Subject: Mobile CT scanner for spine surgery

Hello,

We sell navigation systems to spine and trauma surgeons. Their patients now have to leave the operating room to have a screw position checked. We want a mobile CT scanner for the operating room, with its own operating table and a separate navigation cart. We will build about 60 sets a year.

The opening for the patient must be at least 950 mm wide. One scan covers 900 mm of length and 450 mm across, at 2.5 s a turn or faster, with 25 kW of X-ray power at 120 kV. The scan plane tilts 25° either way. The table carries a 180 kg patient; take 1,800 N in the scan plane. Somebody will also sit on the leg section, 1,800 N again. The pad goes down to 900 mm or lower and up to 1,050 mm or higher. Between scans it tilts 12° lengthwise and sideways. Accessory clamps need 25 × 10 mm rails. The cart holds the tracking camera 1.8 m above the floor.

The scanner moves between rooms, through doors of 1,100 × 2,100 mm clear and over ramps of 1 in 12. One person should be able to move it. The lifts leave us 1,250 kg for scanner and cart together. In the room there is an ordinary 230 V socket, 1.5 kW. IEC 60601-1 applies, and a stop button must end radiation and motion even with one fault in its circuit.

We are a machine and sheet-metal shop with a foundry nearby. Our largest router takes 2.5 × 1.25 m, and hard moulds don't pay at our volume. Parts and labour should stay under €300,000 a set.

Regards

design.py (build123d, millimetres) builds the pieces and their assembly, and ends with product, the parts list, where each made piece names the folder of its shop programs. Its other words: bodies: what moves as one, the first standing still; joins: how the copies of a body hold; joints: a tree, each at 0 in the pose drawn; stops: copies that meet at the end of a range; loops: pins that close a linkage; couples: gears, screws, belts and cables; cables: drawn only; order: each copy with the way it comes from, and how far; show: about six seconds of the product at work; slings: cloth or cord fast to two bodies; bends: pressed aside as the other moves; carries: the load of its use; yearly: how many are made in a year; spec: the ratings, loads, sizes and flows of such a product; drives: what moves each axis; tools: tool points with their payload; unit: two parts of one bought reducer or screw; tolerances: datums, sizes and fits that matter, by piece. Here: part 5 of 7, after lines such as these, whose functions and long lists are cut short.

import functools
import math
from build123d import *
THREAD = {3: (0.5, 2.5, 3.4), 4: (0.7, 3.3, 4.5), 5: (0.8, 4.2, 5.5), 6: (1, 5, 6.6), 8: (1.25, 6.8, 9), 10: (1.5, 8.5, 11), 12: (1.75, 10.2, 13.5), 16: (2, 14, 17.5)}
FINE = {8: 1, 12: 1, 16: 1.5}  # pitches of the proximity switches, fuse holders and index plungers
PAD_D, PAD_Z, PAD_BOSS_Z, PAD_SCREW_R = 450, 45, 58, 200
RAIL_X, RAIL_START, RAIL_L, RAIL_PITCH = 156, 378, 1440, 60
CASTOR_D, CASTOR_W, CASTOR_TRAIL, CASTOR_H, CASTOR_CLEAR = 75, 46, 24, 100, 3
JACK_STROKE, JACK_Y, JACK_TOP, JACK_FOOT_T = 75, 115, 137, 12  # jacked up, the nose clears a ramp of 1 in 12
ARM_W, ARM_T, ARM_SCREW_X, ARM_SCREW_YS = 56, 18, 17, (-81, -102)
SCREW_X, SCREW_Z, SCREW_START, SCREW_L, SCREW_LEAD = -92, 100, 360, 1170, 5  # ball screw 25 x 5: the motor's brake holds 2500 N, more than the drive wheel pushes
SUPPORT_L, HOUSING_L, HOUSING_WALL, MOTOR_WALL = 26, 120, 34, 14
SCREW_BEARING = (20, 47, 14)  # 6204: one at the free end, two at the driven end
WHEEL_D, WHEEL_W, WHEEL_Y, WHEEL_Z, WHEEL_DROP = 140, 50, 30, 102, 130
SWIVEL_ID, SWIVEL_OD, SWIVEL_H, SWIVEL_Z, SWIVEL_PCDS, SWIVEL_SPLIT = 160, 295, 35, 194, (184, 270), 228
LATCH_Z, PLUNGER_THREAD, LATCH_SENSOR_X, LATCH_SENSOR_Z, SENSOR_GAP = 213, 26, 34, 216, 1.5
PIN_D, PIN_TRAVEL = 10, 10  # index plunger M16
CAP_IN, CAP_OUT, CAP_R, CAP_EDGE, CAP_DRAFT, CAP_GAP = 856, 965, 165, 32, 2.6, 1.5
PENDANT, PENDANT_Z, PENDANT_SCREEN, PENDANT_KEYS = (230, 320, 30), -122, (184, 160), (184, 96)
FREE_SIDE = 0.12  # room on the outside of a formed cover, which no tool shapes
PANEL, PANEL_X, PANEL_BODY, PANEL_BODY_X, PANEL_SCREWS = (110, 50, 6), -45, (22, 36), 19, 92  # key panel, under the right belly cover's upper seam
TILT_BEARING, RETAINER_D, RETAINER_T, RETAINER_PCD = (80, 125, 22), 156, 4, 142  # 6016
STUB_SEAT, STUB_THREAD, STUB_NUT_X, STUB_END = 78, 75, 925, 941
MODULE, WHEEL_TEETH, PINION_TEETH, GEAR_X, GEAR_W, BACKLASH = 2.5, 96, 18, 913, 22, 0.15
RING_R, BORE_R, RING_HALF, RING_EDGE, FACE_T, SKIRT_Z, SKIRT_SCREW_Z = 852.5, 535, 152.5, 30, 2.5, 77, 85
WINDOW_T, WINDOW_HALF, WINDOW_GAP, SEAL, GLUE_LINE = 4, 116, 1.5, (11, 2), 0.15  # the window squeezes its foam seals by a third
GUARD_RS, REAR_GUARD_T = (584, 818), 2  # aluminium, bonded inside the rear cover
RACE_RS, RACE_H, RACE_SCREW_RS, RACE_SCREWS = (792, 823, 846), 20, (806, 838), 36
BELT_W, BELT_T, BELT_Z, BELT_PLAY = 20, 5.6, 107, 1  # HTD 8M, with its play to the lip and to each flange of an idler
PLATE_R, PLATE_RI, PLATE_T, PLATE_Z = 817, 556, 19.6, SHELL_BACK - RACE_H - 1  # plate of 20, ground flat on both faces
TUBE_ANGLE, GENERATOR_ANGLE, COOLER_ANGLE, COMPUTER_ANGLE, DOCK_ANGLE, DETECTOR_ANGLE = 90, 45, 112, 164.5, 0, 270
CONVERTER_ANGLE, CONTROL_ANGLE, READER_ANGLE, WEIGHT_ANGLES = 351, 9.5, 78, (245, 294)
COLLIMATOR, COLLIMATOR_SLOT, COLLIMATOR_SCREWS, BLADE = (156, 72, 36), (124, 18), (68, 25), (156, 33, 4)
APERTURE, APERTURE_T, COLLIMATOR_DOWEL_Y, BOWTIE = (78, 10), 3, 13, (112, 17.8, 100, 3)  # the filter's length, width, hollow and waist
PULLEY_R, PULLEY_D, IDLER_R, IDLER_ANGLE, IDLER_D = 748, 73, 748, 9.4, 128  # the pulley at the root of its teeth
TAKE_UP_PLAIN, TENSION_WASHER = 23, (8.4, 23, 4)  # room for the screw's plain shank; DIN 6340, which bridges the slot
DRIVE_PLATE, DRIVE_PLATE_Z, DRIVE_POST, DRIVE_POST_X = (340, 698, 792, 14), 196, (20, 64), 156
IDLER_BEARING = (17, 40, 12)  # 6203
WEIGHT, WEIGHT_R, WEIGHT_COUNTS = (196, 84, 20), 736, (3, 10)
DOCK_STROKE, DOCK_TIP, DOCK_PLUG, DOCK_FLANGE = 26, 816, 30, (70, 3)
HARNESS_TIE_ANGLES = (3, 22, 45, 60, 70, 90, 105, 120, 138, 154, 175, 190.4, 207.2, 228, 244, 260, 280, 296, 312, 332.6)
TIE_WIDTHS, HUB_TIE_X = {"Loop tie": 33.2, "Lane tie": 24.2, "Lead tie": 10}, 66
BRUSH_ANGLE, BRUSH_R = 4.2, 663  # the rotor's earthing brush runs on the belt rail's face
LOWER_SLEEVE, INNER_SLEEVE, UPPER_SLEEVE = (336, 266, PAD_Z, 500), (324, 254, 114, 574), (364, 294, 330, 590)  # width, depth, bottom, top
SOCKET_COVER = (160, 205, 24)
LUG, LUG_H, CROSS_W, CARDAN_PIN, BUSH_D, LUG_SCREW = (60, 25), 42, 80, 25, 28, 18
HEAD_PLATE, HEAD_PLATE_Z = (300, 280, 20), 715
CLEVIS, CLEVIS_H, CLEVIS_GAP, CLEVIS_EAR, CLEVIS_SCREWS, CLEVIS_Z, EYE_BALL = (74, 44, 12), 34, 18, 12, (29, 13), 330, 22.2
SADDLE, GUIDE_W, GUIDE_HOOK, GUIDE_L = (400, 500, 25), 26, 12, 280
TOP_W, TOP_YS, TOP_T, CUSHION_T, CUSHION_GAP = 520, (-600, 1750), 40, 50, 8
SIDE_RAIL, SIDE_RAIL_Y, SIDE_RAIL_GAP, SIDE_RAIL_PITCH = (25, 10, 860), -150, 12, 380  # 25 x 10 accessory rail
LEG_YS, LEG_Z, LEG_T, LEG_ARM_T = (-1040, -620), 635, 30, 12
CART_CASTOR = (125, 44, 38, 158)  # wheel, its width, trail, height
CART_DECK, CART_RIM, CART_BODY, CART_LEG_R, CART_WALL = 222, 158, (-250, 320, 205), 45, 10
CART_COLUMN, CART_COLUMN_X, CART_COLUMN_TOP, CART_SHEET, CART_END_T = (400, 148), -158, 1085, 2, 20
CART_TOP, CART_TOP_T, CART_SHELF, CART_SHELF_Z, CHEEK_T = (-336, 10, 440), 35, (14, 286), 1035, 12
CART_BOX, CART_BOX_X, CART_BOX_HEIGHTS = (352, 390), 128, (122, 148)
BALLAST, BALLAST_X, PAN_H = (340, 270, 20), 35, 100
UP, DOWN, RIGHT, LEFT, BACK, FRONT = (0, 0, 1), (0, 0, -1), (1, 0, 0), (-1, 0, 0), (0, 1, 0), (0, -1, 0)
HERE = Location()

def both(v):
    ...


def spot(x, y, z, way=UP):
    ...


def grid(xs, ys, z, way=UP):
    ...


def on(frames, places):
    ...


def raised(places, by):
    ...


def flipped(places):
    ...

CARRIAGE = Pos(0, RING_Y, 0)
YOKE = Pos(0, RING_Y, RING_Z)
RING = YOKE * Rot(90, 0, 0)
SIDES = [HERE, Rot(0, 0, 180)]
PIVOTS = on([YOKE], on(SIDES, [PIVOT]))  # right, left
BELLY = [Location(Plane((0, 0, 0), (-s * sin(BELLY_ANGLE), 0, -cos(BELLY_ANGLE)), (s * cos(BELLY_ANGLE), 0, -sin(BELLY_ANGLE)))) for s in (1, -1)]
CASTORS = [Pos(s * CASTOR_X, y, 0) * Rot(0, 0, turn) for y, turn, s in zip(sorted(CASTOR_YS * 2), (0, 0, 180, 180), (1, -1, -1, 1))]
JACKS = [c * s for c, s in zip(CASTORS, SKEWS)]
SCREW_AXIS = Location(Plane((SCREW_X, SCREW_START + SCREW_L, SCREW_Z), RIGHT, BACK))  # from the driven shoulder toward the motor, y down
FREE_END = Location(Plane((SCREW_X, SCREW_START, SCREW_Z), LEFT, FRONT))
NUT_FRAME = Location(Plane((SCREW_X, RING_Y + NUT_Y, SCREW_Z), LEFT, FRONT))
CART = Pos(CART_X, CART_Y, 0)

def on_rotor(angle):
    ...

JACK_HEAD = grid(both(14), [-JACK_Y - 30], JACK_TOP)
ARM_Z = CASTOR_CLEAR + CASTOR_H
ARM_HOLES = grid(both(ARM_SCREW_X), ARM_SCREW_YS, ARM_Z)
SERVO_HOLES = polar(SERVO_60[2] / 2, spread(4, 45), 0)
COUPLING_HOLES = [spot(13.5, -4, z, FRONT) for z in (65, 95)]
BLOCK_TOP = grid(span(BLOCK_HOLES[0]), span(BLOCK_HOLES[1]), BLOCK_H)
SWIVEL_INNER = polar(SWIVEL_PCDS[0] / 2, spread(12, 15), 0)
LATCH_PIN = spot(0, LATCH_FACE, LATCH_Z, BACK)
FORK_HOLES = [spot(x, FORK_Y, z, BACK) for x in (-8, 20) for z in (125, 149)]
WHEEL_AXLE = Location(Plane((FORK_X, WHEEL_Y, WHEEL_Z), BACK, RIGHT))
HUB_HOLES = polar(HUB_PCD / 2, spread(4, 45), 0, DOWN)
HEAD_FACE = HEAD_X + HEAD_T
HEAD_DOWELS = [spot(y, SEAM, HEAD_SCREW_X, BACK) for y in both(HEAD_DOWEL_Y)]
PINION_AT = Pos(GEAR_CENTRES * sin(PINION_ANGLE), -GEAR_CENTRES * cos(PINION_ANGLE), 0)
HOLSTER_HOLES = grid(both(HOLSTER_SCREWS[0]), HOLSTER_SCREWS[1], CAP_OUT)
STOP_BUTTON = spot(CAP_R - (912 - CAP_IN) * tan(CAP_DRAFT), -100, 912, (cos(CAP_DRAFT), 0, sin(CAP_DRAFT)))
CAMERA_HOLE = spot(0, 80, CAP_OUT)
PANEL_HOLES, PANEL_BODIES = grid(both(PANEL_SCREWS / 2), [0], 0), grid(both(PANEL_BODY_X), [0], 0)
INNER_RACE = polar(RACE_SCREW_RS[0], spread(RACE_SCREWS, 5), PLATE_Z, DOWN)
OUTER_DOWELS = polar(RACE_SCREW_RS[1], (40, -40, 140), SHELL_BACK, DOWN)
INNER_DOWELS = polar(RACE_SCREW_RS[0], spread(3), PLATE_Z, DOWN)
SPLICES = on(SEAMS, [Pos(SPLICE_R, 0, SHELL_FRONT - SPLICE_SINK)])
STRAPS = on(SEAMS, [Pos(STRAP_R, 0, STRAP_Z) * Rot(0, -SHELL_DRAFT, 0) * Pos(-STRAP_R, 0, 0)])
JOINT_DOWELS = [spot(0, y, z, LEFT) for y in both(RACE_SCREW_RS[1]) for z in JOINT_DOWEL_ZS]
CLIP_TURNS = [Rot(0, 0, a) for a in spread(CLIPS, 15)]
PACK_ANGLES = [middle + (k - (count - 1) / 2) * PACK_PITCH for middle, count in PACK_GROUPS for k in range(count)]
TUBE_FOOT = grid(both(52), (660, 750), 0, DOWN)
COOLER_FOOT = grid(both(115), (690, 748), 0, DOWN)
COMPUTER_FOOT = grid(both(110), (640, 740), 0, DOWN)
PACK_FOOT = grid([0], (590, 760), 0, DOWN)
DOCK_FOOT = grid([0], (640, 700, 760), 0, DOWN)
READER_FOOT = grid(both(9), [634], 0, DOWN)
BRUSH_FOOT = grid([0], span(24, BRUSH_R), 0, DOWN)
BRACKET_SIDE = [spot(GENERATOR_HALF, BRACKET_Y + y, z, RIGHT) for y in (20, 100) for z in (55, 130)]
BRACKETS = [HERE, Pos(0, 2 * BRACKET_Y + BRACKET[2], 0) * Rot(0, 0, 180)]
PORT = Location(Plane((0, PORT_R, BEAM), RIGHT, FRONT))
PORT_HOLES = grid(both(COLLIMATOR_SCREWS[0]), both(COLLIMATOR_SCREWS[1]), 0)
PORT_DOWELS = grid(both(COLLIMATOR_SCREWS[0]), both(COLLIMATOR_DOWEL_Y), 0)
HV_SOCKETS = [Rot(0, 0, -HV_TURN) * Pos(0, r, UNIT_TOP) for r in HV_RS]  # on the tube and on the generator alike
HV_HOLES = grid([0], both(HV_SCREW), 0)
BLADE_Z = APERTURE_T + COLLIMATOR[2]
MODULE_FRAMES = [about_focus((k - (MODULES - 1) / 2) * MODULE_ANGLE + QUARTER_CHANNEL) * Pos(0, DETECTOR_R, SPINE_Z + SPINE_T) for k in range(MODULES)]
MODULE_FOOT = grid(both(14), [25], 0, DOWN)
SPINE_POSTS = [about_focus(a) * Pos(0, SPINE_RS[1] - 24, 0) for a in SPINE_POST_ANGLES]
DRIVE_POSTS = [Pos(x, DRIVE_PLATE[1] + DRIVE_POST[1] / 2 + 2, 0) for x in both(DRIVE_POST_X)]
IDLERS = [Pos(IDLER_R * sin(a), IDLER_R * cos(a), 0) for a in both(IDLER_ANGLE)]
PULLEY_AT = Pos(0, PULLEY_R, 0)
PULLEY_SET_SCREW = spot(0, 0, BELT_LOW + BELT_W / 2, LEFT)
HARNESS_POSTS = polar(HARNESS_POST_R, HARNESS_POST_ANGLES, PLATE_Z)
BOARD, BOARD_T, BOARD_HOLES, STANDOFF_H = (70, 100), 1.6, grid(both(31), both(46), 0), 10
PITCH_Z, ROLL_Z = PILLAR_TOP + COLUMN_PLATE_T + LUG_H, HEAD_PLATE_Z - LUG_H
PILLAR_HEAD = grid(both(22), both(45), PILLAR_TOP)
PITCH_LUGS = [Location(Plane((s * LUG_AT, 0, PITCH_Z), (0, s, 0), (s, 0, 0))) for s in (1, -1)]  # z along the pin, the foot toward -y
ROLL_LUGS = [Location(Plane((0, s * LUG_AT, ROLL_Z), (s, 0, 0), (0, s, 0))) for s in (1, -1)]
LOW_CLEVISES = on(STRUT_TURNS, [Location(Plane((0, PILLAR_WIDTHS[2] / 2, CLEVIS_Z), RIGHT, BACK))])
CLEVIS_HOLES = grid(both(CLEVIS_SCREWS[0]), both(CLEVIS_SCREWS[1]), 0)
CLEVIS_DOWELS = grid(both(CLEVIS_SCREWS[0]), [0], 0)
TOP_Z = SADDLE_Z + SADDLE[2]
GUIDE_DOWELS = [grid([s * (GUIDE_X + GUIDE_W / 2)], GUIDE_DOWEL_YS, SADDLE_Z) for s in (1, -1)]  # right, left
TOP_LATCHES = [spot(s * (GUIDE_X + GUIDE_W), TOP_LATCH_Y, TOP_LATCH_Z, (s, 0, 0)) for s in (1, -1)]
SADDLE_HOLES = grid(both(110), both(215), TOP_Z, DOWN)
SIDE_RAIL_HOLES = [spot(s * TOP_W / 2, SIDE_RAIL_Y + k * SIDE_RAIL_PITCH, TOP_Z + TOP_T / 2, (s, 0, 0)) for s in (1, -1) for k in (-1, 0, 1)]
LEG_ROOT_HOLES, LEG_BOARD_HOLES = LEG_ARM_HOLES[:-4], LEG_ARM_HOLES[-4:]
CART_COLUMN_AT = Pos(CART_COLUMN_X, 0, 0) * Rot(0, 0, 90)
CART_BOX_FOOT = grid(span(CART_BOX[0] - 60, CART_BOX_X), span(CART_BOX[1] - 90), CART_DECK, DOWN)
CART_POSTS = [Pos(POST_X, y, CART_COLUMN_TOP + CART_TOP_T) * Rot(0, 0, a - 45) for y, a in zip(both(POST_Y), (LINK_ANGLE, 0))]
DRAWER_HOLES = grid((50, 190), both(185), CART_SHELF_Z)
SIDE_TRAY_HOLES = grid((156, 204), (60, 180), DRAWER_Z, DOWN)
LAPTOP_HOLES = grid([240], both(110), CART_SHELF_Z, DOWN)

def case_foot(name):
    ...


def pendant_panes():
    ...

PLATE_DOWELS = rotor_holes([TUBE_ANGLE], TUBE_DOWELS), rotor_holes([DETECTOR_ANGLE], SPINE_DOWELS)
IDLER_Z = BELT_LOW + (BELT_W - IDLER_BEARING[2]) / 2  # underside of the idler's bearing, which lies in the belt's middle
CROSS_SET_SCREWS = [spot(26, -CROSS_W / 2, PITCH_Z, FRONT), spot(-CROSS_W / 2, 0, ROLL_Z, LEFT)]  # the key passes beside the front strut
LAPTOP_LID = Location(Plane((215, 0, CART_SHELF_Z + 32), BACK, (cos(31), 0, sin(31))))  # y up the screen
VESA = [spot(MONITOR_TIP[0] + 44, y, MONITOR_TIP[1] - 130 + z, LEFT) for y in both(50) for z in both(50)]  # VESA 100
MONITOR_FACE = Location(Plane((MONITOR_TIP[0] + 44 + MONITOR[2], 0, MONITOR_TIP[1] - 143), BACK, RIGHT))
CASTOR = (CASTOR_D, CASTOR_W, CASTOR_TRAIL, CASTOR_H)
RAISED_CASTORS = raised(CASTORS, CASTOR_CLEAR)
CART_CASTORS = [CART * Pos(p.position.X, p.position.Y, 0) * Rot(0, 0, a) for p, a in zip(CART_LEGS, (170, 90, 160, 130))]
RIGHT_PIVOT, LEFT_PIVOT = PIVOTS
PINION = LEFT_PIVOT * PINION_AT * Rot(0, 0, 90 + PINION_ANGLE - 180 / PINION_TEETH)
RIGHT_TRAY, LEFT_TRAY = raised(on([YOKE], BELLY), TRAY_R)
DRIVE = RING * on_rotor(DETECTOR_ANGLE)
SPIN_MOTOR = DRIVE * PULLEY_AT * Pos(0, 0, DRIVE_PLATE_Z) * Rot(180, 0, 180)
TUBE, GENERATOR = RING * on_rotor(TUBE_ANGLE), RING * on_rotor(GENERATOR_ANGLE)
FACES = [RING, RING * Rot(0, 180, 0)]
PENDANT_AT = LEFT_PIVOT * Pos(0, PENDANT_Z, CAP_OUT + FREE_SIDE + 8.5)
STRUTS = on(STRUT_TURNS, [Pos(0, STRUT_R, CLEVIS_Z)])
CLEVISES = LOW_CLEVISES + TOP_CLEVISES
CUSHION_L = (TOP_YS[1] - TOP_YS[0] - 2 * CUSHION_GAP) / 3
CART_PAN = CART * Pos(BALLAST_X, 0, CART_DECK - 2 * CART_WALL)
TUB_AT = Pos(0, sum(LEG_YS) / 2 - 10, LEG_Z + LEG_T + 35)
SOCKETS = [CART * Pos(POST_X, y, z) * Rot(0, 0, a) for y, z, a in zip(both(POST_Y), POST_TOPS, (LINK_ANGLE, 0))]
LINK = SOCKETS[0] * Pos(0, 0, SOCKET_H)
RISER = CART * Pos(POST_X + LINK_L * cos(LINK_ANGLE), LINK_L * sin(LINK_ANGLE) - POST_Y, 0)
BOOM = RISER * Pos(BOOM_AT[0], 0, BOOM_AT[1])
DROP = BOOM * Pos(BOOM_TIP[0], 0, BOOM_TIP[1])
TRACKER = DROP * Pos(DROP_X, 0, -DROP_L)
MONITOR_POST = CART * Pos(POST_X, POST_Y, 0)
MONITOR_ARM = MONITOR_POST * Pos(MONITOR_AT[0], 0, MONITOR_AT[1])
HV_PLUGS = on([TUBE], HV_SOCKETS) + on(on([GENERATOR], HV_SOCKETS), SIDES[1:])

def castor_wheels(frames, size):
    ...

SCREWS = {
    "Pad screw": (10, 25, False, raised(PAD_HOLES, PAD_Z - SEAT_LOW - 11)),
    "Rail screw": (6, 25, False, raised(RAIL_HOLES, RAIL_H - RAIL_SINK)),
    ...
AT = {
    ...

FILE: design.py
    "Castor jack": JACKS,
    "Castor slide": JACKS,
    "Castor arm": [jack * turn for jack, turn in zip(JACKS, (HERE, Pos(0, 0, 2 * ARM_Z + ARM_T) * Rot(0, 180, 0)) * 2)],
    "Castor stem": RAISED_CASTORS,
    "Castor fork": RAISED_CASTORS,
    "Castor wheel": castor_wheels(RAISED_CASTORS, CASTOR),
    "Right hood": CASTORS[0::2],
    "Left hood": CASTORS[1::2],
    "Screw support": [FREE_END],
    "Screw bearing inner": [FREE_END] + [SCREW_AXIS * Pos(0, 0, z) for z in (0, SCREW_BEARING[2])],
    "Screw bearing outer": [FREE_END] + [SCREW_AXIS * Pos(0, 0, z) for z in (0, SCREW_BEARING[2])],
    "Screw lock nut": raised([SCREW_AXIS], 2 * SCREW_BEARING[2]),
    "Ball nut": [NUT_FRAME],
    "Nut bracket": [NUT_FRAME],
    "Scan motor": raised([SCREW_AXIS * Rot(0, 0, 180)], HOUSING_L),
    "Scan motor shaft": raised([SCREW_AXIS], HOUSING_L),
    "Hub motor": [CARRIAGE * WHEEL_AXLE],
    "Drive wheel": [CARRIAGE * WHEEL_AXLE],
    "Sensing plunger body": [CARRIAGE * LATCH_PIN],
    "Sensing plunger pin": [CARRIAGE * LATCH_PIN],
    "Plunger body": TOP_LATCHES,
    "Plunger pin": TOP_LATCHES,
    "Latch switch": raised(TOP_LATCHES, -PLUNGER_THREAD - PIN_TRAVEL - SENSOR_GAP),
    "Guide dowel": raised(GUIDE_DOWELS[0] + GUIDE_DOWELS[1], -12),
    "Yoke": [YOKE],
    "Hub lid": [YOKE],
    "Charger tray": [RIGHT_TRAY],
    "Battery tray": [LEFT_TRAY],
    "Panel cover": [YOKE * BELLY[0]],
    "Belly cover": [YOKE * BELLY[1]],
    "Head dowel": raised(on(PIVOTS, HEAD_DOWELS), -12),
    "Tilt bearing inner": raised(PIVOTS, HEAD_FACE - TILT_BEARING[2]),
    "Tilt bearing outer": raised(PIVOTS, HEAD_FACE - TILT_BEARING[2]),
    "Stub nut": raised(PIVOTS, STUB_NUT_X),
    "Tilt wheel": [LEFT_PIVOT],
    "Tilt pinion": [PINION],
    "Tilt actuator": [LEFT_PIVOT * PINION_AT],
    "Tilt output": [PINION],
    "Pinion washer": raised([PINION], GEAR_X + GEAR_W + 1),
    "Encoder ring": [RIGHT_PIVOT],
    "Encoder reader": [RIGHT_PIVOT],
    "Dock socket": [RIGHT_PIVOT],
    "Right cap": [RIGHT_PIVOT],
    "Left cap": [LEFT_PIVOT],
    "Stop button": [RIGHT_PIVOT * STOP_BUTTON],
    "Transport camera": [RIGHT_PIVOT * CAMERA_HOLE],
    "Holster": raised([LEFT_PIVOT], CAP_OUT + FREE_SIDE),
    "Holster insert": flipped(raised(on([LEFT_PIVOT], HOLSTER_HOLES), FREE_SIDE)),
    "Pendant case": [PENDANT_AT],
    "Pendant screen": [PENDANT_AT * Pos(0, pendant_panes()[0][1], PENDANT[2])],
    "Pendant keys": [PENDANT_AT * Pos(0, pendant_panes()[1][1], PENDANT[2])],
    "Shell half": on([RING], SIDES),
    "Shell dowel": raised(on([RING], JOINT_DOWELS), -12),
    "Splice plate": on([RING], SPLICES),
    "Rim strap": on([RING], STRAPS),
    "Window clip": on([RING], CLIP_TURNS),
    "Skirt seal": FACES,
    "Face cover": FACES[:1],
    "Rear cover": FACES[1:],
    "Rear guard": raised(FACES[1:], RING_HALF - FACE_T - GLUE_LINE - REAR_GUARD_T),
    "Bore trim": on(FACES, [Pos(0, 0, GLUE_LINE)]),
    "Window seal": raised(FACES[:1], GLUE_LINE),
    "Window tape": raised(FACES[1:], GLUE_LINE),
    "Harness post": on([RING], HARNESS_POSTS),
    "Harness tie": [RING * Rot(0, 0, a) * Pos(0, 0, PLATE_Z) for a in HARNESS_TIE_ANGLES],
    "Ring scale": [RING * Pos(0, 0, BELT_Z + 4)],
    "Race dowel": raised(on([RING], OUTER_DOWELS + INNER_DOWELS), -12),
    "Race washer": raised(on([RING], INNER_RACE), PLATE_T),
    "X-ray tube": [TUBE],
    "Tube dowel": raised(on([RING], PLATE_DOWELS[0]), -12),
    "Spine dowel": raised(on([RING], PLATE_DOWELS[1]), -16),
    "Port dowel": raised(on([TUBE * PORT], PORT_DOWELS), -8),
    "Aperture plate": [TUBE * PORT],
    "Collimator": raised([TUBE * PORT], APERTURE_T),
    "Bowtie filter": [TUBE * PORT * Pos(0, BOWTIE[1] / 2, APERTURE_T) * Rot(90, 0, 0)],
    "Blade": raised(on([TUBE * PORT], SIDES), BLADE_Z),
    "Jaw": raised(on([TUBE * PORT], SIDES), BLADE_Z + BLADE[2]),
    "Generator": [GENERATOR],
    "High-voltage plug": HV_PLUGS,
    "Generator bracket": on([GENERATOR], BRACKETS),
    "Tube cooler": [RING * on_rotor(COOLER_ANGLE)],
    "Rotor computer": [RING * on_rotor(COMPUTER_ANGLE)],
    "Battery pack": [RING * on_rotor(a) for a in PACK_ANGLES],
    "Dock": [RING * on_rotor(DOCK_ANGLE)],
    "Dock plug": [RING * on_rotor(DOCK_ANGLE)],
    "Scale reader": [RING * on_rotor(READER_ANGLE)],
    "Earthing brush": [RING * on_rotor(BRUSH_ANGLE)],
    "Balance weight": [RING * on_rotor(a) * Pos(0, 0, k * WEIGHT[2]) for a, count in zip(WEIGHT_ANGLES, WEIGHT_COUNTS) for k in range(count)],
    "Spine post": on([DRIVE], SPINE_POSTS),
    "Detector module": on([DRIVE], MODULE_FRAMES),
    "Drive post": on([DRIVE], DRIVE_POSTS),
    "Spin motor": [SPIN_MOTOR],
    "Spin motor shaft": [SPIN_MOTOR],
    "Spin pulley": [DRIVE * PULLEY_AT],
    "Idler axle": on([DRIVE], IDLERS),
    "Tension washer": raised(on([DRIVE], IDLERS), DRIVE_PLATE_Z - TENSION_WASHER[2]),
    "Idler": on([DRIVE], IDLERS),
    "Idler bearing inner": raised(on([DRIVE], IDLERS), IDLER_Z),
    "Idler bearing outer": raised(on([DRIVE], IDLERS), IDLER_Z),
    "Idler washer": raised(on([DRIVE], IDLERS), IDLER_Z + IDLER_BEARING[2]),
    "Lower sleeve": SIDES,
    "Inner sleeve": SIDES,
    "Upper sleeve": SIDES,
    "Column guard": [Pos(0, -LOWER_SLEEVE[1] / 2 - GLUE_LINE, PAD_Z + 2 + SOCKET_COVER[1] / 2) * Rot(90, 0, 0)],
    "Column keypad": [Location(Plane((UPPER_SLEEVE[0] / 2 + 3, 0, 410), BACK, RIGHT))],
    "Cardan lug": PITCH_LUGS + ROLL_LUGS,
    "Cardan bush": PITCH_LUGS + ROLL_LUGS,
    "Cardan pin": [spot(0, 0, PITCH_Z, RIGHT), spot(0, 0, ROLL_Z, BACK)],
    "Set screw": raised(CROSS_SET_SCREWS, 20 + CARDAN_PIN / 2 - CROSS_W / 2) + raised([DRIVE * PULLEY_AT * PULLEY_SET_SCREW], 26),
    "Clevis": CLEVISES,
    "Clevis pin": on(CLEVISES, [spot(CLEVIS_GAP / 2 + CLEVIS_EAR, 0, CLEVIS_H, RIGHT)]),
    "Clevis dowel": raised(on(LOW_CLEVISES, CLEVIS_DOWELS), -10),
    "Strut case": STRUTS,
    "Strut rod": STRUTS,
    "Eye ball": on(CLEVISES, [spot(0, 0, CLEVIS_H, RIGHT)]),
    "Table guide": [HERE],
    "Left guide": [HERE],
    "Table stop pin": grid(both(105), [-HEAD_PLATE[1] / 2 - 5], TOP_Z - 40),
    "Side rail": [Location(Plane((s * (TOP_W / 2 + SIDE_RAIL_GAP), SIDE_RAIL_Y, TOP_Z + TOP_T / 2), BACK, (s, 0, 0))) for s in (1, -1)],
    "Rail spacer": SIDE_RAIL_HOLES,
    "Side rail screw": raised(SIDE_RAIL_HOLES, SIDE_RAIL_GAP + SIDE_RAIL[1]),
    "Cushion": [Pos(0, sum(TOP_YS) / 2 + k * (CUSHION_L + CUSHION_GAP), TOP_Z + TOP_T) for k in (-1, 0, 1)],
    "Leg arm": [Location(Plane.YZ.offset(x)) for x in (SADDLE[0] / 2, -SADDLE[0] / 2 - LEG_ARM_T)],
    "Leg cushion": [Pos(0, sum(LEG_YS) / 2, LEG_Z + LEG_T)],
    "Instrument tray": [TUB_AT],
    "Tray foam": [TUB_AT],
    "Cart castor stem": CART_CASTORS,
    "Cart castor fork": CART_CASTORS,
    "Cart castor wheel": castor_wheels(CART_CASTORS, CART_CASTOR),
    "Ballast": [CART_PAN],
    "Transformer pan": raised([CART_PAN], -BALLAST[2]),
    "Backup supply": raised([CART], CART_DECK),
    "Cart computer": raised([CART], CART_DECK + CART_BOX_HEIGHTS[0]),
    "Column end": [CART * CART_COLUMN_AT * Pos(0, 0, z) for z in (CART_DECK, CART_COLUMN_TOP - CART_END_T)],
    "Cart column": on([CART * CART_COLUMN_AT], SIDES),
    "Cart cheek": [CART * Location(Plane.XZ.offset(y)) for y in (-CART_TOP[2] / 2 - CHEEK_T, CART_TOP[2] / 2)],
    "Laptop screen": [CART * LAPTOP_LID * Pos(0, 168, 0)],
    "Camera post": [CART * CART_POSTS[0]],
    "Monitor post": [CART * CART_POSTS[1]],
    "Camera socket": SOCKETS[:1],
    "Camera link": [LINK],
    "Camera riser": [RISER],
    "Camera boom": [BOOM],
    "Drop tube": [DROP],
    "Tracking camera": [TRACKER],
    "Monitor socket": SOCKETS[1:],
    "Monitor hub": [MONITOR_POST],
    "Monitor arm": [MONITOR_ARM],
    "Monitor": [MONITOR_ARM],
    "Monitor screen": [MONITOR_ARM * MONITOR_FACE],
}


def copies(name, shape):
    return [at * shape for at in AT[name]]


def every(*names):
    return [f"{name}-{k + 1}" for name in names for k in range(len(AT[name]))]


def some(name, first, last=None):
    return [f"{name}-{k}" for k in range(first, (last or first) + 1)]


def thread(m, depth, places, male=False, pitch=None):
    return [{"male": male, "d": m, "pitch": pitch or THREAD[m][0], "from": list(p.position), "to": list((p * Pos(0, 0, -depth)).position)} for p in places]


def made(name, material, finish):
    return {name: {"folder": name.lower().replace(" ", "_"), "material": material, "finish": finish}}


def bought(name, what, finish, grams, threads=None, material="steel", **more):
    return {name: {"bought": what, "finish": finish, "grams": grams, "material": material, **({"threads": threads} if threads else {}), **more}}


AL, SHEET, CAST, STEEL, INOX, ALLOY = "aluminium 6061-T6", "aluminium 5052-H32", "aluminium A356", "mild steel S235", "stainless steel 304", "alloy steel 42CrMo4"
WHITE, DARK, SLATE, ANODISED, BRIGHT, ZINC = "#e6e2d8 paint", "#2b2d30 paint", "#3d4248 paint", "anodised aluminium", "bright steel", "zinc steel"
RAIL_SET = f"profile rail and carriages 25, flanged, {RAIL_L} long, 26.5 kN"
BALL_SET = f"ball screw and nut 25 x {SCREW_LEAD}, thread {SCREW_L} long, 17 kN"
SCAN_SERVO = "brushless servo motor 48 V 400 W, 1.27 N m, 3000 rpm, with holding brake of 2 N m and absolute encoder"

SPIN_SERVO = "brushless servo motor 48 V 600 W, 1.9 N m, 3000 rpm, with spring-applied brake of 2 N m, encoder and 5:1 planetary gearbox"
CASTOR_JACK = f"linear actuator with guided slide, gear motor 24 V 70 W and self-locking screw, 4 kN, stroke {JACK_STROKE}, with end switches"
WHEEL_JACK = f"two-stage telescopic linear actuator with guided slide, gear motor 24 V 70 W, self-locking lead screws, 4 kN, stroke {WHEEL_DROP}, with end switches; its nut is sprung over 50 mm, from 2.3 to 2.7 kN"
HUB_DRIVE = "hub motor 48 V 800 W, 30:1 planetary gearbox, spring-applied brake of 150 N m with manual release, polyurethane tread 140 x 50 for 450 kg, side-entry plug"
HEAVY_CASTOR, CART_WHEEL = "heavy-duty swivel castor 75 x 46 hard polyurethane, M16 stem, 500 kg", "hospital swivel castor 125 x 44 with foot brake, M16 stem, 100 kg"
SWIVEL_SET = "bolted crossed roller bearing 160 x 295 x 35 with lip seals, static 173 kN"
MAIN_BEARING = "wire-race four-point ball bearing 1584 x 1692 x 21, preloaded, shielded"
PLUNGER = "index plunger M16x1.5, steel pin 10, travel 10, sprung, with no rest position"
SENSING_PLUNGER = "index plunger M16x1.5, pin 10, travel 10, sprung, with rest position and a 24 V sensor that reports the pin home"
TILT_SERVO = "flat servo actuator 48 V 100 W, size 20 strain wave gear 160:1, 56 N m, with spring-applied brake and encoder"
TILT_ENCODER = "absolute magnetic ring encoder, bore 78, with its read head"
DOCK_SET = f"charging dock, 24 V linear actuator of stroke {DOCK_STROKE} with its own driver on CAN, end switches, two contacts that close only at home, and a floating 400 V 4 A plug"
PILLAR = "three-stage telescopic linear actuator with self-locking lead screws, steel guides and safety nuts, motor 48 V 250 W, 4 kN and 2800 N m moving, 7000 N m at rest, stroke 400, with height encoder and a 48 V 20 A controller for four axes with safe torque off"
STRUT = "self-locking linear actuator 48 V 200 W, 15 kN moving and 40 kN at rest, safety nut, nut between disc springs of 30 kN/mm, stroke 60, spherical eyes, with absolute encoder"
CAMERA_ARM, MONITOR_SET = "spring-balanced camera arm with friction joints and its infrared tracking camera, 24 V 20 W", "spring-balanced monitor arm with friction joints, VESA 100"
LAPTOP, SCREEN = "rugged 15 inch touch laptop on its dock, 19 V 90 W", "medical monitor 24 inch, 24 V 60 W, VESA 100"
CASE_NAMES = {"Servo drive": ("servo drive 48 V, 20 A, 40 A peak, with drive bus, brake output and two-channel safe torque off", 320), "Jack drive": ("five-channel dc motor drive, 48 V in, 24 V 12 A a channel, with drive bus, safe torque off and two fused 48 V 20 A outlets", 280),
              "Drive battery": ("lithium iron phosphate battery 48 V 12 Ah, 40 A, with protection board, fuse and thermistor", 6200), "Charger": ("isolated medical charger 230 V 1.5 kW, fused, outputs 54 V 10 A and 394 V 2 A, and 24 V 3 A from mains or battery", 2600),
              "Contactor": ("dc contactor 48 V 60 A, coil 24 V 4 W", 380), "Converter": ("dc converter 360 V to 48 V 25 A and 24 V 10 A, with fuses, charge, discharge and generator contactors, and a battery protection unit on CAN that reads the packs' monitors", 1100),
              "Tray fan": ("radial fan 24 V 3 W", 70),
              "System computer": ("fanless controller 24 V 15 W with WLAN, three Ethernet ports (one powered), drive bus, RS-485, encoder and video inputs", 380),
              "Stop radio": ("two-channel fail-safe radio stop link 24 V 2 W, PL d, whose contacts open within 50 ms of a stop or a lost signal", 120), "Line laser": ("cross-line positioning laser 24 V, class 2, on its stand", 210)}

PIECES = {
    **made("Base", CAST, DARK), **made("Floor pad", "rubber", "black rubber"), **made("Column pad", AL, ANODISED), **made("Bay lid", SHEET, DARK),
    **made("Screw guard", STEEL, DARK), **made("Motor guard", STEEL, DARK), **made("Loop guard", STEEL, DARK),
    **made("Bay tray", SHEET, "aluminium"), **made("Charger tray", SHEET, "aluminium"), **made("Battery tray", SHEET, "aluminium"), **made("Interlock board", "FR4", "green"),
    **made("Castor arm", "structural steel S355", ZINC), **made("Right hood", "ABS", "#2b2d30 plastic"), **made("Left hood", "ABS", "#2b2d30 plastic"),
    **made("Screw support", AL, ANODISED), **made("Motor housing", AL, ANODISED), **made("Bearing lid", STEEL, ZINC), **made("Nut bracket", AL, ANODISED),
    **made("Carriage", AL, "black anodised aluminium"), **made("Wheel bracket", AL, ANODISED),
    **made("Yoke", CAST, WHITE), **made("Hub lid", SHEET, WHITE), **made("Belly cover", "ABS V0", "#2b2d30 plastic"), **made("Panel cover", "ABS V0", "#2b2d30 plastic"),
    **made("Right cap", "ABS V0", "#e6e2d8 plastic"), **made("Left cap", "ABS V0", "#e6e2d8 plastic"), **made("Holster", "PA12", "#8a8d90 plastic"), **made("Pendant case", "PA12", "#e6e2d8 plastic"),
    **made("Pivot head", AL, ANODISED), **made("Floating head", AL, ANODISED), **made("Bearing retainer", STEEL, ZINC), **made("Stub shaft", ALLOY, BRIGHT), **made("Tilt wheel", ALLOY, BRIGHT), **made("Tilt pinion", ALLOY, BRIGHT),
    **made("Shell half", CAST, WHITE), **made("Belt rail", AL, "nickel"), **made("Face cover", "ABS V0", "#e6e2d8 plastic"), **made("Bore trim", "ABS V0", "#e39b1e plastic"), **made("Scan window", "PC", "#d9d8d4 plastic"),
    **made("Rear cover", "ABS V0", "#e6e2d8 plastic"), **made("Rear guard", SHEET, "aluminium"), **made("Window clip", AL, "aluminium"), **made("Splice plate", STEEL, ZINC), **made("Rim strap", STEEL, ZINC), **made("Bowtie filter", AL, "aluminium"),
    **made("Rotor plate", AL, "aluminium"), **made("Generator bracket", STEEL, ZINC), **made("Collimator", AL, ANODISED), **made("Detector spine", AL, ANODISED), **made("Spine post", AL, "aluminium"),
    **made("Balance weight", STEEL, ZINC), **made("Drive post", AL, "aluminium"), **made("Drive plate", AL, ANODISED), **made("Idler", AL, ANODISED),
    **made("Idler axle", ALLOY, BRIGHT), **made("Harness post", AL, "aluminium"), **made("Harness ring", SHEET, "aluminium"),
    **made("Lower sleeve", INOX, "stainless steel"), **made("Inner sleeve", INOX, "stainless steel"), **made("Upper sleeve", INOX, "stainless steel"), **made("Column guard", "ABS", "black plastic"),
    **made("Column plate", AL, ANODISED), **made("Cardan lug", "aluminium 7075-T6", "aluminium"), **made("Cardan cross", "aluminium 7075-T6", "aluminium"), **made("Cardan pin", ALLOY, BRIGHT),
    **made("Clevis", "aluminium 7075-T6", "aluminium"), **made("Head plate", AL, ANODISED), **made("Saddle", AL, "black anodised aluminium"), **made("Table guide", AL, "black anodised aluminium"), **made("Left guide", AL, "black anodised aluminium"),
    **made("Side rail", INOX, "stainless steel"), **made("Leg arm", AL, "black anodised aluminium"),
    **made("Cart base", CAST, SLATE), **made("Ballast", STEEL, DARK), **made("Cart column", "steel DC01", SLATE), **made("Column end", AL, "aluminium"), **made("Cart top", AL, SLATE),
    **made("Cart shelf", AL, SLATE), **made("Cart cheek", AL, SLATE), **made("Side tray", AL, SLATE), **made("Camera post", AL, ANODISED), **made("Monitor post", AL, ANODISED),
    **bought("Rail", RAIL_SET, "ground steel", 4620), **bought("Rail block", RAIL_SET, "ground steel", 590, thread(8, 14, BLOCK_TOP)),
    **bought("Ball screw", BALL_SET, BRIGHT, 4400, thread(20, 20, [Pos(0, 0, 48)], True, 1)), **bought("Ball nut", BALL_SET, "grey steel", 572),
    "Screw bearing inner": {"bought": "BEARING 6204"}, "Screw bearing outer": {"bought": "BEARING 6204"},
    "Idler bearing inner": {"bought": "BEARING 6203"}, "Idler bearing outer": {"bought": "BEARING 6203"},
    **bought("Screw lock nut", "precision lock nut M20x1", "blackened steel", 55, thread(20, 16, [Pos(0, 0, 16)], pitch=1)),
    **bought("Coupling", "bellows coupling 38 x 48 with clamping hubs 17 and 14, 15 N m", "aluminium", 110, thread(4, 8, raised(COUPLING_HOLES, -4.75)), "aluminium"),
    **bought("Scan motor", SCAN_SERVO, "black paint", 1400), **bought("Scan motor shaft", SCAN_SERVO, BRIGHT, 350),
    **bought("Castor jack", CASTOR_JACK, "grey paint", 1900, thread(5, 12, JACK_HEAD)), **bought("Castor slide", CASTOR_JACK, BRIGHT, 700, thread(8, 20, ARM_HOLES)),
    **bought("Castor stem", HEAVY_CASTOR, ZINC, 300, thread(16, 17, [Pos(0, 0, CASTOR_H + 17)], True)), **bought("Castor fork", HEAVY_CASTOR, ZINC, 300), **bought("Castor wheel", HEAVY_CASTOR, "grey rubber", 330, material="polyurethane"),
    **bought("Wheel jack", WHEEL_JACK, "grey paint", 1900), **bought("Wheel stage", WHEEL_JACK, BRIGHT, 650), **bought("Wheel slide", WHEEL_JACK, BRIGHT, 700, thread(8, 20, FORK_HOLES)),
    **bought("Hub motor", HUB_DRIVE, "black paint", 1800, thread(8, 14, HUB_HOLES)), **bought("Drive wheel", HUB_DRIVE, "#b5432a plastic", 2400, material="polyurethane"),
    **bought("Swivel outer ring", SWIVEL_SET, "ground steel", 6700), **bought("Swivel inner ring", SWIVEL_SET, "ground steel", 4700, thread(10, SWIVEL_H, raised(SWIVEL_INNER, SWIVEL_Z + SWIVEL_H))),
    **bought("Plunger body", PLUNGER, ZINC, 35, thread(16, PLUNGER_THREAD, [HERE], True, FINE[16])), **bought("Plunger pin", PLUNGER, "black", 40),
    **bought("Sensing plunger body", SENSING_PLUNGER, ZINC, 45, thread(16, PLUNGER_THREAD, [HERE], True, FINE[16])), **bought("Sensing plunger pin", SENSING_PLUNGER, "black", 40),
    **bought("Proximity switch", "inductive proximity switch M8x1 for all metals, 24 V, range 4 mm", "nickel", 15, thread(8, 46, [HERE], True, FINE[8]), "brass"),
    **bought("Latch switch", "inductive proximity switch M8x1 for steel only, blind to aluminium, 24 V, range 2.5 mm", "nickel", 15, thread(8, 46, [HERE], True, FINE[8]), "brass"),
    **bought("Safety bumper", "self-adhesive switching safety bumper 130 x 74 x 30, 24 V, opens at 50 N and gives 20 mm more", "black rubber", 90, material="foam"),
    **bought("Mains inlet", "locking mains inlet 230 V 16 A with earth and insulating boot, D-size flange", "black plastic", 40, material="PA6"),
    **bought("Data socket", "locking RJ45 Ethernet feed-through with 4 kV isolator, D-size flange", "nickel", 35, material="zinc"),
    **bought("Key panel", "panel with key switch, X-ray warning lamp and sounder, 24 V 2 W", "#5a5e63 plastic", 140, thread(4, PANEL[2], flipped(PANEL_HOLES)), "aluminium"),
    **bought("Fuse holder", "shock-safe panel fuse holder M12x1 with insulating boot and fuse 5 x 20, T 10 A 250 V", "black plastic", 6, thread(12, 12, [HERE], True, FINE[12]), "PBT"),
    **{k: v for name, (what, grams) in CASE_NAMES.items() for k, v in bought(name, what, "#5d6168 paint", grams, thread(4, 14, case_foot(name)), "aluminium").items()},
    **bought("Standoff", "hexagon standoff M3 x 10, male and female", "brass", 2, thread(3, 6, [HERE], True) + thread(3, 6, [Pos(0, 0, STANDOFF_H)]), "brass"),
    "Switch nut": {"bought": "ISO4035 M8x1"}, **bought("Cap grommet", "rubber grommet 16 x 10 for a wall of 3", "black rubber", 1, material="rubber"), **bought("Cart grommet", "rubber grommet 30 x 24 for a wall of 2", "black rubber", 3, material="rubber"),
    "Head dowel": {"bought": "ISO2338 8x24"}, "Race dowel": {"bought": "ISO2338 8x30"}, "Clevis dowel": {"bought": "ISO2338 8x20"}, "Shell dowel": {"bought": "ISO2338 8x24"}, "Guide dowel": {"bought": "ISO2338 8x24"},
    "Tube dowel": {"bought": "ISO2338 8x30"}, "Spine dowel": {"bought": "ISO2338 10x80"}, "Port dowel": {"bought": "ISO2338 6x55"}, **bought("Tension washer", "heavy washer DIN 6340 8.4 x 23 x 4", ZINC, 11), **bought("Race washer", "hardened washer ISO 7089 8.4 x 16 x 1.6, 300 HV", ZINC, 1.8),
    **bought("Table stop pin", "hardened and ground steel pin 10 g6 x 40", "ground steel", 25, material="hardened steel, 60 HRC"),
    **bought("Scan stop pin", "hardened and ground steel pin 12 g6 x 60", "ground steel", 53, material="hardened steel, 60 HRC"),
    **bought("Swivel stop pin", "hardened and ground steel pin 12 g6 x 40", "ground steel", 35, material="hardened steel, 60 HRC"),
    **bought("Scan stop sleeve", "rubber bush 12 x 24 x 32", "black rubber", 13, material="rubber"), **bought("Swivel stop sleeve", "rubber bush 12 x 24 x 20", "black rubber", 8, material="rubber"),
    **bought("Window seal", "self-adhesive closed-cell foam tape 11 x 2", "black", 11, material="foam"), **bought("Window tape", "double-sided acrylic foam bonding tape 11 x 2", "black", 50, material="foam"),
    **bought("Skirt seal", "self-adhesive closed-cell foam tape 12 x 4.5", "black", 40, material="foam"), **bought("Sleeve wiper", "self-adhesive sponge rubber strip 20 x 11", "black rubber", 110, material="foam"),
    **{k: v for name in TIE_WIDTHS for k, v in bought(name, "nylon strap tie 4.8 wide with an M5 screw eye, closed round a flat bundle", "black plastic", 1.5, material="PA66").items()},
    **bought("Harness tie", "nylon strap tie 4.8 wide, closed round a flat bundle", "black plastic", 1.5, material="PA66", flexible=True), **bought("Tie spacer", "aluminium round spacer M5 x 40, plain, outside 10", "aluminium", 6, material="aluminium"),
    **bought("Earth terminal", "insulated ring lug M5 for 2.5 mm2, crimped", "tin", 0.9, material="copper, tinned"), **bought("Earth washer", "serrated lock washer DIN 6798 A 5.3", ZINC, 0.3),
    "Side rail screw": {"bought": "ISO10642 M6x35"}, "Holster insert": {"bought": "INSERT M4x6"}, "Set screw": {"bought": "ISO4026 M8x20"},
    **bought("Tilt bearing inner", "deep groove ball bearing 6016-2Z, 80 x 125 x 22", "ground steel", 320), **bought("Tilt bearing outer", "deep groove ball bearing 6016-2Z, 80 x 125 x 22", "ground steel", 530),
    **bought("Stub key", "parallel key 22 x 14 x 28, section to DIN 6885, square ends with eased corners", BRIGHT, 67), **bought("Stub nut", "self-locking shaft nut KM15, M75x2", "blackened steel", 290, thread(STUB_THREAD, 13, [Pos(0, 0, 13)], pitch=2)),
    **bought("Tilt actuator", TILT_SERVO, "black paint", 900), **bought("Tilt output", TILT_SERVO, BRIGHT, 600, thread(6, 16, [Pos(0, 0, GEAR_X + GEAR_W + 0.8)])),
    **bought("Pinion washer", "shaft end washer 6.6 x 28 x 2", ZINC, 9), **bought("Idler washer", "shaft end washer 8.4 x 22 x 1.6", ZINC, 4),
    **bought("Encoder ring", TILT_ENCODER, "stainless steel", 420), **bought("Encoder reader", TILT_ENCODER, "black plastic", 50, material="PBT"),
    **bought("Stop button", "emergency stop button 22 mm, 40 mm head, twist release, 2 NC, 24 V, snap-in", "red plastic", 60, material="PA6"),
    **bought("Transport camera", "snap-in panel camera 20 mm, 24 V 1 W", "black plastic", 30, material="PC"),
    **bought("Pendant screen", "10 inch touch panel computer 24 V 12 W", "#15181c plastic", 520, material="glass"), **bought("Pendant keys", "membrane keypad with two-channel stop key, 24 V", "#6d7176 plastic", 70, material="PET"),
    **bought("Outer race", MAIN_BEARING, "ground steel", 18400), **bought("Inner race", MAIN_BEARING, "ground steel", 23600, thread(8, RACE_H, INNER_RACE)),
    **bought("Ring scale", "self-adhesive magnetic scale tape 14 x 1, poles of 20, with index mark", "black", 250), **bought("Scale reader", "magnetic scale read head 24 V for a gap of up to 8 mm, on its stalk", "black plastic", 260, thread(6, 16, READER_FOOT), "aluminium"),
    **bought("Earthing brush", "silver graphite earthing brush 10 x 12, 25 A, sprung with 4 N over 10 mm, in its holder on a stalk", "brass", 330, thread(6, 16, BRUSH_FOOT), "aluminium"),
    **bought("X-ray tube", "rotating-anode CT X-ray tube 120 kV 30 kW in its lead-lined oil-filled housing, with stator, thermal switch and two oil couplings", "#b9bcc0 paint", 26000, thread(4, 10, on(HV_SOCKETS, HV_HOLES)) + thread(8, 18, TUBE_FOOT) + thread(6, 16, on([PORT], PORT_HOLES)), "aluminium"),
    **bought("Blade", "tungsten collimator blade 156 x 33 x 4", "grey steel", 360, material="tungsten"), **bought("Jaw", "tungsten collimator jaw 72 x 25 x 4", "grey steel", 120, material="tungsten"),
    **bought("Aperture plate", "tungsten aperture plate 156 x 72 x 3", "grey steel", 550, material="tungsten"),
    **bought("Generator", "high-voltage generator 360 V in, 120 kV 250 mA out, with filament supply, anode starter, CAN control port, exposure gate and two-channel enable, oil-filled tank", "aluminium", 42000,
             thread(4, 10, on(HV_SOCKETS, HV_HOLES)) + thread(8, 16, on(BRACKETS, BRACKET_SIDE)), "aluminium"),
    **bought("High-voltage plug", "flanged elbow plug 75 kV, moulded on an X-ray cable of 14 mm", "grey rubber", 120, material="rubber"),
    **bought("Tube cooler", "oil cooler for the X-ray tube with pump and two fans, 48 V 120 W", "#4a4e55 paint", 9500, thread(8, 18, COOLER_FOOT), "aluminium"),
    **bought("Rotor computer", "fanless acquisition computer with radio link, three CAN ports, RS-485 and an exposure gate output, 24 V 120 W", "black anodised aluminium", 6000, thread(6, 16, COMPUTER_FOOT), "aluminium"),
    **bought("Battery pack", "lithium iron phosphate pack 33 V 20 Ah, 100 A peak, with fuse, thermistor and a balancing cell monitor on an isolated daisy chain", "#2f5d8c plastic", 7400, thread(6, 16, PACK_FOOT), "PC-ABS V0"),
    **bought("Detector module", "32-row CT detector module with scatter grid, lead backing and converter, 24 V 4 W", "#3a3d42 paint", 1350, thread(5, 12, MODULE_FOOT), "aluminium"),
    **bought("Dock", DOCK_SET, "grey paint", 1200, thread(6, 16, DOCK_FOOT), "aluminium"), **bought("Dock plug", DOCK_SET, "brass", 250), **bought("Dock socket", "charging dock socket 400 V 4 A with earth, shrouded, flanged", "black plastic", 90, material="PBT"),
    **bought("Spin motor", SPIN_SERVO, "black paint", 2900, thread(5, 12, flipped(SERVO_HOLES))), **bought("Spin motor shaft", SPIN_SERVO, BRIGHT, 550),
    **bought("Spin pulley", "timing pulley HTD 8M, 32 teeth, 20 mm belt, bore 14, flanged on one side", "aluminium", 330, thread(8, PULLEY_D / 2 - 8, raised([PULLEY_SET_SCREW], PULLEY_D / 2)), "aluminium"),
    **bought("Spin belt", "timing belt HTD 8M, 546 teeth, 20 wide, endless, corded polyurethane", "black rubber", 480, material="rubber"),
    **bought("Pillar foot", PILLAR, BRIGHT, 16000), **bought("Pillar middle", PILLAR, BRIGHT, 9000), **bought("Pillar top", PILLAR, BRIGHT, 14000, thread(10, 22, PILLAR_HEAD) + thread(8, 11, on(LOW_CLEVISES, CLEVIS_HOLES))),
    **bought("Strut case", STRUT, "grey paint", 2900), **bought("Strut rod", STRUT, BRIGHT, 650), **bought("Eye ball", STRUT, BRIGHT, 27),
    **bought("Cardan bush", "wrapped bush 25 x 28 x 25, PTFE lined", "bronze", 22, material="bronze"),
    **bought("Clevis pin", "shoulder screw ISO 7379 12 x 30, M10", "blackened steel", 48, thread(10, 16, [Pos(0, 0, -CLEVIS_GAP - CLEVIS_EAR)], True)),
    **bought("Bellows", "rectangular bellows of coated fabric for a table column, with hook-and-loop seam and collars", "black", 450, material="fabric"), **bought("Column keypad", "self-adhesive column keypad 24 V", "#5a5e63 plastic", 70, material="PET"),
    **bought("Table board", "carbon fibre sandwich tabletop 520 x 2350 x 40 with threaded inserts", "black plastic", 19000, thread(10, 24, SADDLE_HOLES) + thread(6, 20, SIDE_RAIL_HOLES), "carbon fibre"),
    **bought("Leg board", "carbon fibre leg section 400 x 420 x 30 with threaded inserts", "black plastic", 2400, thread(10, 22, LEG_BOARD_HOLES), "carbon fibre"),
    **bought("Cushion", "operating table pad 520 x 778 x 50 with hook-and-loop strips", "#8d6f9e plastic", 1600, material="foam"), **bought("Leg cushion", "operating table pad 390 x 410 x 35 with hook-and-loop strips", "black plastic", 450, material="foam"),
    **bought("Rail spacer", "stainless spacer sleeve 6.4 x 16 x 12", "stainless steel", 16, material="stainless steel"),
    **bought("Instrument tray", "instrument tray with foam insert", "#77808a plastic", 2000, material="PP", prop=True), **bought("Tray foam", "instrument tray with foam insert", "#4b473d plastic", 1000, material="foam", prop=True),
    **bought("Cart castor stem", CART_WHEEL, "#2b2d30 plastic", 250, thread(16, 17, [Pos(0, 0, CART_CASTOR[3] + 17)], True)), **bought("Cart castor fork", CART_WHEEL, "#2b2d30 plastic", 400), **bought("Cart castor wheel", CART_WHEEL, "black rubber", 420, material="PA6"),
    **bought("Transformer pan", "medical isolating transformer 230 V 1 kW with fuses and thermal cut-out in its steel pan", DARK, 19000), **bought("Backup supply", "backup power supply 230 V 600 W", SLATE, 14000),
    **bought("Cart computer", "navigation computer 230 V 350 W", SLATE, 9000, thread(8, 24, on([Pos(0, 0, -CART_DECK)], CART_BOX_FOOT))), **bought("Drawer", "steel drawer unit 300 x 400", SLATE, 4500, thread(5, 12, DRAWER_HOLES + SIDE_TRAY_HOLES)),
    **bought("Laptop", LAPTOP, "#2b2d30 plastic", 2600, thread(5, 12, raised(LAPTOP_HOLES, -15)), "PC-ABS"), **bought("Laptop screen", LAPTOP, "#aeb6b4 plastic", 300, material="glass"),
    **{k: v for name, grams in (("Camera socket", 450), ("Camera link", 1300), ("Camera riser", 1500), ("Camera boom", 3400), ("Drop tube", 900)) for k, v in bought(name, CAMERA_ARM, WHITE, grams, material="aluminium").items()},
    **bought("Tracking camera", CAMERA_ARM, "#55595f paint", 2600, material="aluminium"),
    **{k: v for name, grams in (("Monitor socket", 450), ("Monitor hub", 900), ("Monitor arm", 1900)) for k, v in bought(name, MONITOR_SET, "#c9cbc8 paint", grams, material="aluminium").items()},
    **bought("Monitor", SCREEN, "#d5d6d2 plastic", 5800, thread(4, 10, VESA), "PC-ABS"), **bought("Monitor screen", SCREEN, "#15181c plastic", 700, material="glass"),
    **{name: {"bought": f"{'ISO7380' if button else 'ISO4762'} M{m}x{length}"} for name, (m, length, button, _) in SCREWS.items()},
}


def put(names, way=UP, travel=300):
    return [{"put": [names] if isinstance(names, str) else names, "from": list(way), "travel": travel}]


def way_of(place):
    return tuple(round(v, 6) + 0 for v in Plane(place).z_dir)


def fit(names, travel=None, against=False):
    """Steps that bring each copy in along its own z, those of one way together."""
    ways = {}
    for name in names:
        piece, _, k = name.rpartition("-")
        ways.setdefault(tuple(-v if against else v for v in way_of(AT[piece][int(k) - 1])), []).append(name)
    return [step for way, these in ways.items() for step in put(these, way, travel or SCREWS[piece][1] + 15)]


def drive(name, first=None, last=None):
    return fit(some(name, first, last) if first else every(name))


def aside(name, steps, way=UP, travel=300):
    return [{"group": name, "steps": steps}] + put("@" + name, way, travel)


def one_by_one(names, way=UP, travel=300):
    return [step for name in names for step in put(name, way, travel)]


def numbered(k, *names):
    return [f"{name}-{k}" for name in names]


def board_steps(k, way):
    return put(some("Standoff", 4 * k - 3, 4 * k), way, 30) + put(f"Interlock board-{k}", way, 60) + drive("Board screw", 4 * k - 3, 4 * k)


def castor_steps(k):
    return (put(numbered(k, "Castor jack", "Castor slide")) + drive("Jack screw", 4 * k - 3, 4 * k)
            + aside(f"castor {k}", put(f"Castor arm-{k}") + put(numbered(k, "Castor stem", "Castor fork", "Castor wheel"), DOWN, 40)) + drive("Castor arm screw", 4 * k - 3, 4 * k))


def head_steps(k, way, head, units=()):
    return aside(f"head {k}", put(head) + put(numbered(k, "Tilt bearing inner", "Tilt bearing outer"), way, 90) + list(units), way, 120)


def idler_steps(k):
    return (aside(f"idler {k}", put(f"Idler-{k}") + put(numbered(k, "Idler bearing inner", "Idler bearing outer"), FRONT, 40), FRONT, 60) + put(f"Idler washer-{k}", FRONT, 30) + drive("Idler screw", k))


def earth_steps(k):
    return fit([f"Earth washer-{k}"], 20) + fit([f"Earth terminal-{k}"], 20) + drive("Earth screw", k)


def sleeve_steps(name, first):
    return put(f"{name}-1", BACK, 150) + put(f"{name}-2", FRONT, 300) + drive("Sleeve screw", first, first + 3)


RIGHT_OUT, LEFT_OUT = way_of(RIGHT_TRAY), way_of(LEFT_TRAY)
SCREW_STEPS = (put(["Ball screw-1", "Ball nut-1"]) + put("Nut bracket-1", BACK, 750) + drive("Ball nut screw") + put("Bearing lid-1", BACK, 100)
               + put(numbered(2, "Screw bearing inner", "Screw bearing outer"), BACK, 100) + put(numbered(3, "Screw bearing inner", "Screw bearing outer"), BACK, 100) + put("Motor housing-1", BACK, 100)
               + drive("Bearing lid screw") + put("Screw lock nut-1", BACK, 110) + put("Coupling-1", BACK, 90) + put(["Scan motor-1", "Scan motor shaft-1"], BACK, 60) + drive("Scan motor screw") + drive("Coupling screw")
               + put(numbered(1, "Screw bearing inner", "Screw bearing outer"), FRONT, 40) + put("Screw support-1", FRONT, 40) + put("Screw guard-1", FRONT, 1500))
BASE_STEPS = (put(every("Floor pad")) + put("Base-1") + put("Column pad-1") + drive("Pad screw") + put(every("Rail")) + drive("Rail screw")
              + put(some("Loop tie", 1, 2) + some("Lane tie", 1, 4), UP, 20) + drive("Tie screw", 1, 6) + earth_steps(1)
              + put("Loop guard-1", LEFT, 60) + fit(every("Loop guard screw"), 70) + put(some("Proximity switch", 1, 2), RIGHT, 60) + fit(some("Switch nut", 1, 2), 30) + [step for k in range(1, 5) for step in castor_steps(k)]
              + put(every("Right hood", "Left hood")) + drive("Hood screw") + aside("ball screw", SCREW_STEPS) + put("Motor guard-1") + drive("Support screw")
              + put(every("Rail block")[0::2], FRONT, 700) + put(every("Rail block")[1::2], BACK, 620) + put(every("Scan stop pin"), UP, 60) + put(every("Scan stop sleeve"), UP, 50)
              + aside("bay", put("Bay tray-1") + put(["Servo drive-1", "Jack drive-1"]) + drive("Unit screw", 1, 8)) + drive("Bay tray screw") + board_steps(1, UP)
              + fit(every("Mains inlet", "Fuse holder", "Data socket"), 70) + drive("Inlet screw") + put("Bay lid-1") + drive("Bay lid screw") + fit(every("Safety bumper"), 40))
CARRIAGE_STEPS = (put("Carriage-1") + put(["Wheel jack-1", "Wheel stage-1", "Wheel slide-1"], DOWN) + drive("Wheel jack screw") + put("Wheel bracket-1", DOWN) + drive("Wheel bracket screw")
                  + put(["Hub motor-1", "Drive wheel-1"], RIGHT) + drive("Hub screw") + put("Tie spacer-1", DOWN, 30) + put("Loop tie-3", DOWN, 30) + drive("Deck tie screw")
                  + put(every("Swivel stop pin"), UP, 60) + put(every("Swivel stop sleeve"), UP, 40) + put(["Swivel outer ring-1", "Swivel inner ring-1"], UP, 80) + drive("Swivel outer screw"))
YOKE_STEPS = (put("Yoke-1") + put(every("Head dowel"), UP, 40) + put(["Loop tie-4", "Lead tie-1"], UP, 60) + drive("Tie screw", 7, 8) + earth_steps(2) + earth_steps(4)
              + aside("charger tray", put("Charger tray-1") + put(["Charger-1", "Contactor-1", "Tray fan-1"], RIGHT_OUT) + drive("Unit screw", 9, 20) + board_steps(2, RIGHT_OUT), RIGHT_OUT)
              + aside("battery tray", put("Battery tray-1") + put(["Drive battery-1"] + some("Servo drive", 2, 3), LEFT_OUT) + drive("Unit screw", 21, 32), LEFT_OUT)
              + drive("Tray screw") + fit(every("Belly cover"), 200)
              + aside("panel cover", put("Panel cover-1") + fit(["Key panel-1"], 60) + drive("Panel screw"), RIGHT_OUT, 200) + drive("Belly screw"))
SPIN_STEPS = (put("Drive plate-1") + put(every("Drive post"), BACK) + drive("Drive plate screw") + put(["Spin motor-1", "Spin motor shaft-1"], BACK) + drive("Spin motor screw")
              + put("Spin pulley-1", FRONT, 60) + fit(["Set screw-3"], 40) + put(every("Idler axle"), FRONT, 60) + put(every("Tension washer"), BACK, 30) + drive("Tension screw") + drive("Take-up screw") + idler_steps(1) + idler_steps(2))
SOURCE_STEPS = (put("X-ray tube-1") + put(every("Port dowel"), DOWN, 40) + put("Aperture plate-1", DOWN, 80) + put("Collimator-1", DOWN, 80) + put("Bowtie filter-1", DOWN, 60)
                + put(every("Blade"), DOWN, 40) + put(every("Jaw"), DOWN, 40) + drive("Collimator screw"))
ROTOR_STEPS = (put("Rotor plate-1") + put(some("Race dowel", 4, 6), FRONT, 40) + put(["Inner race-1", "Outer race-1"], FRONT, 60) + put(every("Race washer"), BACK, 30) + drive("Inner race screw") + earth_steps(6)
               + put(every("Tube dowel", "Spine dowel"), FRONT, 40) + aside("source", SOURCE_STEPS, FRONT) + put("Tube cooler-1", FRONT)
               + aside("spin drive", SPIN_STEPS, FRONT) + drive("Rotor M8 screw")
               + aside("generator", put("Generator-1") + put(every("Generator bracket"), BACK) + drive("Generator side screw"), FRONT) + drive("Generator foot screw") + fit(every("High-voltage plug"), 110) + drive("High-voltage plug screw")
               + put(every("Spine post"), FRONT) + aside("detector", put("Detector spine-1") + one_by_one(every("Detector module"), FRONT, 100) + drive("Module screw"), FRONT) + drive("Spine screw")
               + put(every("Converter", "Line laser") + ["Servo drive-4", "Stop radio-1"], FRONT) + drive("Rotor M4 screw") + board_steps(3, FRONT)
               + put(["Dock-1", "Dock plug-1"], FRONT) + put(every("Rotor computer", "Scale reader", "Earthing brush", "Battery pack", "Harness post"), FRONT) + drive("Rotor M6 screw")
               + put("Harness ring-1", FRONT, 60) + drive("Harness screw") + [{"put": every("Harness tie"), "in_place": "tied"}]
               + one_by_one(every("Balance weight"), FRONT) + drive("Weight screw") + drive("Long weight screw"))
SHELL_STEPS = (put("Shell half-1") + put(every("Shell dowel"), LEFT, 40) + put("Shell half-2", LEFT, 100) + put(every("Splice plate"), FRONT, 40) + drive("Splice screw")
               + put("Rim strap-1", DOWN, 60) + put("Rim strap-2", UP, 60) + drive("Strap screw") + put(every("Window clip"), BACK) + drive("Clip screw") + earth_steps(5))
RING_STEPS = (SHELL_STEPS + put("Belt rail-1", BACK) + [{"put": ["Ring scale-1"], "in_place": "wound"}] + drive("Belt rail screw") + put(some("Race dowel", 1, 3), BACK, 40)
              + aside("dock stub", put("Stub shaft-1") + put("Dock socket-1", LEFT, 60) + drive("Dock socket screw"), RIGHT, 60) + put("Stub shaft-2", LEFT, 60) + drive("Stub screw")
              + aside("rotor", ROTOR_STEPS, BACK, 320) + drive("Outer race screw") + [{"put": ["Spin belt-1"], "in_place": "threaded"}, {"put": every("Skirt seal"), "in_place": "wound"}]
              + aside("front cover", put("Face cover-1") + put("Bore trim-1", FRONT, 100) + [{"put": ["Window seal-1"], "in_place": "wound"}], FRONT, 120)
              + aside("rear cover", put("Rear cover-1") + put("Rear guard-1", FRONT, 100) + put("Bore trim-2", BACK, 100) + [{"put": ["Window tape-1"], "in_place": "wound"}] + put("Scan window-1", FRONT, 100), BACK, 320) + drive("Skirt screw")
              + head_steps(1, RIGHT, "Floating head-1", put(["System computer-1", "Stop radio-2"], RIGHT, 60) + drive("Head unit screw")) + head_steps(2, LEFT, "Pivot head-1"))
# The ring stays on the hoist until both stub nuts are tight, so that it ties the arms before it loads them
TILT_STEPS = (drive("Head screw") + put("Stub key-1", BACK, 200) + put("Stub key-2", FRONT, 200) + fit(every("Bearing retainer"), 90) + drive("Retainer screw")
              + put("Encoder ring-1", RIGHT, 100) + put("Encoder reader-1", RIGHT, 100) + drive("Reader screw")
              + put(some("Proximity switch", 5, 6), LEFT, 120) + fit(some("Switch nut", 5, 6), 40) + put(["Tilt actuator-1", "Tilt output-1"], LEFT, 120) + drive("Actuator screw") + put("Tilt wheel-1", LEFT, 100) + fit(every("Stub nut"), 60)
              + put("Tilt pinion-1", LEFT, 60) + put("Pinion washer-1", LEFT, 40) + drive("Pinion screw")
              + aside("right cap", put("Right cap-1") + fit(["Stop button-1", "Transport camera-1"], 70), UP, 400)
              + aside("left cap", put("Holster-1") + put(every("Holster insert"), RIGHT, 20) + put("Left cap-1", RIGHT, 60) + fit(["Cap grommet-1"], 20) + drive("Holster screw"), LEFT, 150) + drive("Cap screw")
              + aside("pendant", put("Pendant case-1") + put(["Pendant screen-1", "Pendant keys-1"], LEFT, 40), UP, 400))
HEAD_STEPS = (put("Head plate-1") + fit(every("Latch switch"), 70) + [{"put": [nut], "path": [[s * 28, 0, 0], [0, 0, -40]]} for nut, s in zip(some("Switch nut", 7, 8), both(1))]
              + put(some("Cardan lug", 3, 4), DOWN, 100) + drive("Roll lug screw") + fit(some("Cardan bush", 3, 4), 130) + put("Cardan cross-1", DOWN, 120)
              + put("Cardan pin-2", FRONT, 220) + fit(["Set screw-2"], 60) + put(some("Clevis", 4, 6), DOWN, 120) + drive("Top clevis screw"))
COLUMN_STEPS = (put(["Pillar foot-1", "Pillar middle-1", "Pillar top-1"], UP, 600) + drive("Pillar foot screw") + fit(every("Clevis dowel"), 30) + fit(some("Clevis", 1, 3), 100) + drive("Low clevis screw")
                + [step for k, way in enumerate((BACK, RIGHT, FRONT), 1) for step in put(numbered(k, "Strut case", "Strut rod", "Eye ball") + [f"Eye ball-{k + 3}"], way, 80)]
                + fit(some("Clevis pin", 1, 3), 60)
                + aside("column plate", put("Column plate-1") + put(some("Cardan lug", 1, 2)) + drive("Pitch lug screw") + fit(some("Cardan bush", 1, 2), 130)) + drive("Pillar head screw")
                + aside("table head", HEAD_STEPS)
                + put("Cardan pin-1", LEFT, 260) + fit(["Set screw-1"], 60) + fit(some("Clevis pin", 4, 6), 60)
                + sleeve_steps("Inner sleeve", 5) + sleeve_steps("Lower sleeve", 1) + sleeve_steps("Upper sleeve", 9)
                + put("Column guard-1", FRONT, 60) + put("Column keypad-1", RIGHT, 40) + [{"put": ["Sleeve wiper-1"], "in_place": "wound"}, {"put": ["Bellows-1"], "in_place": "opened"}])
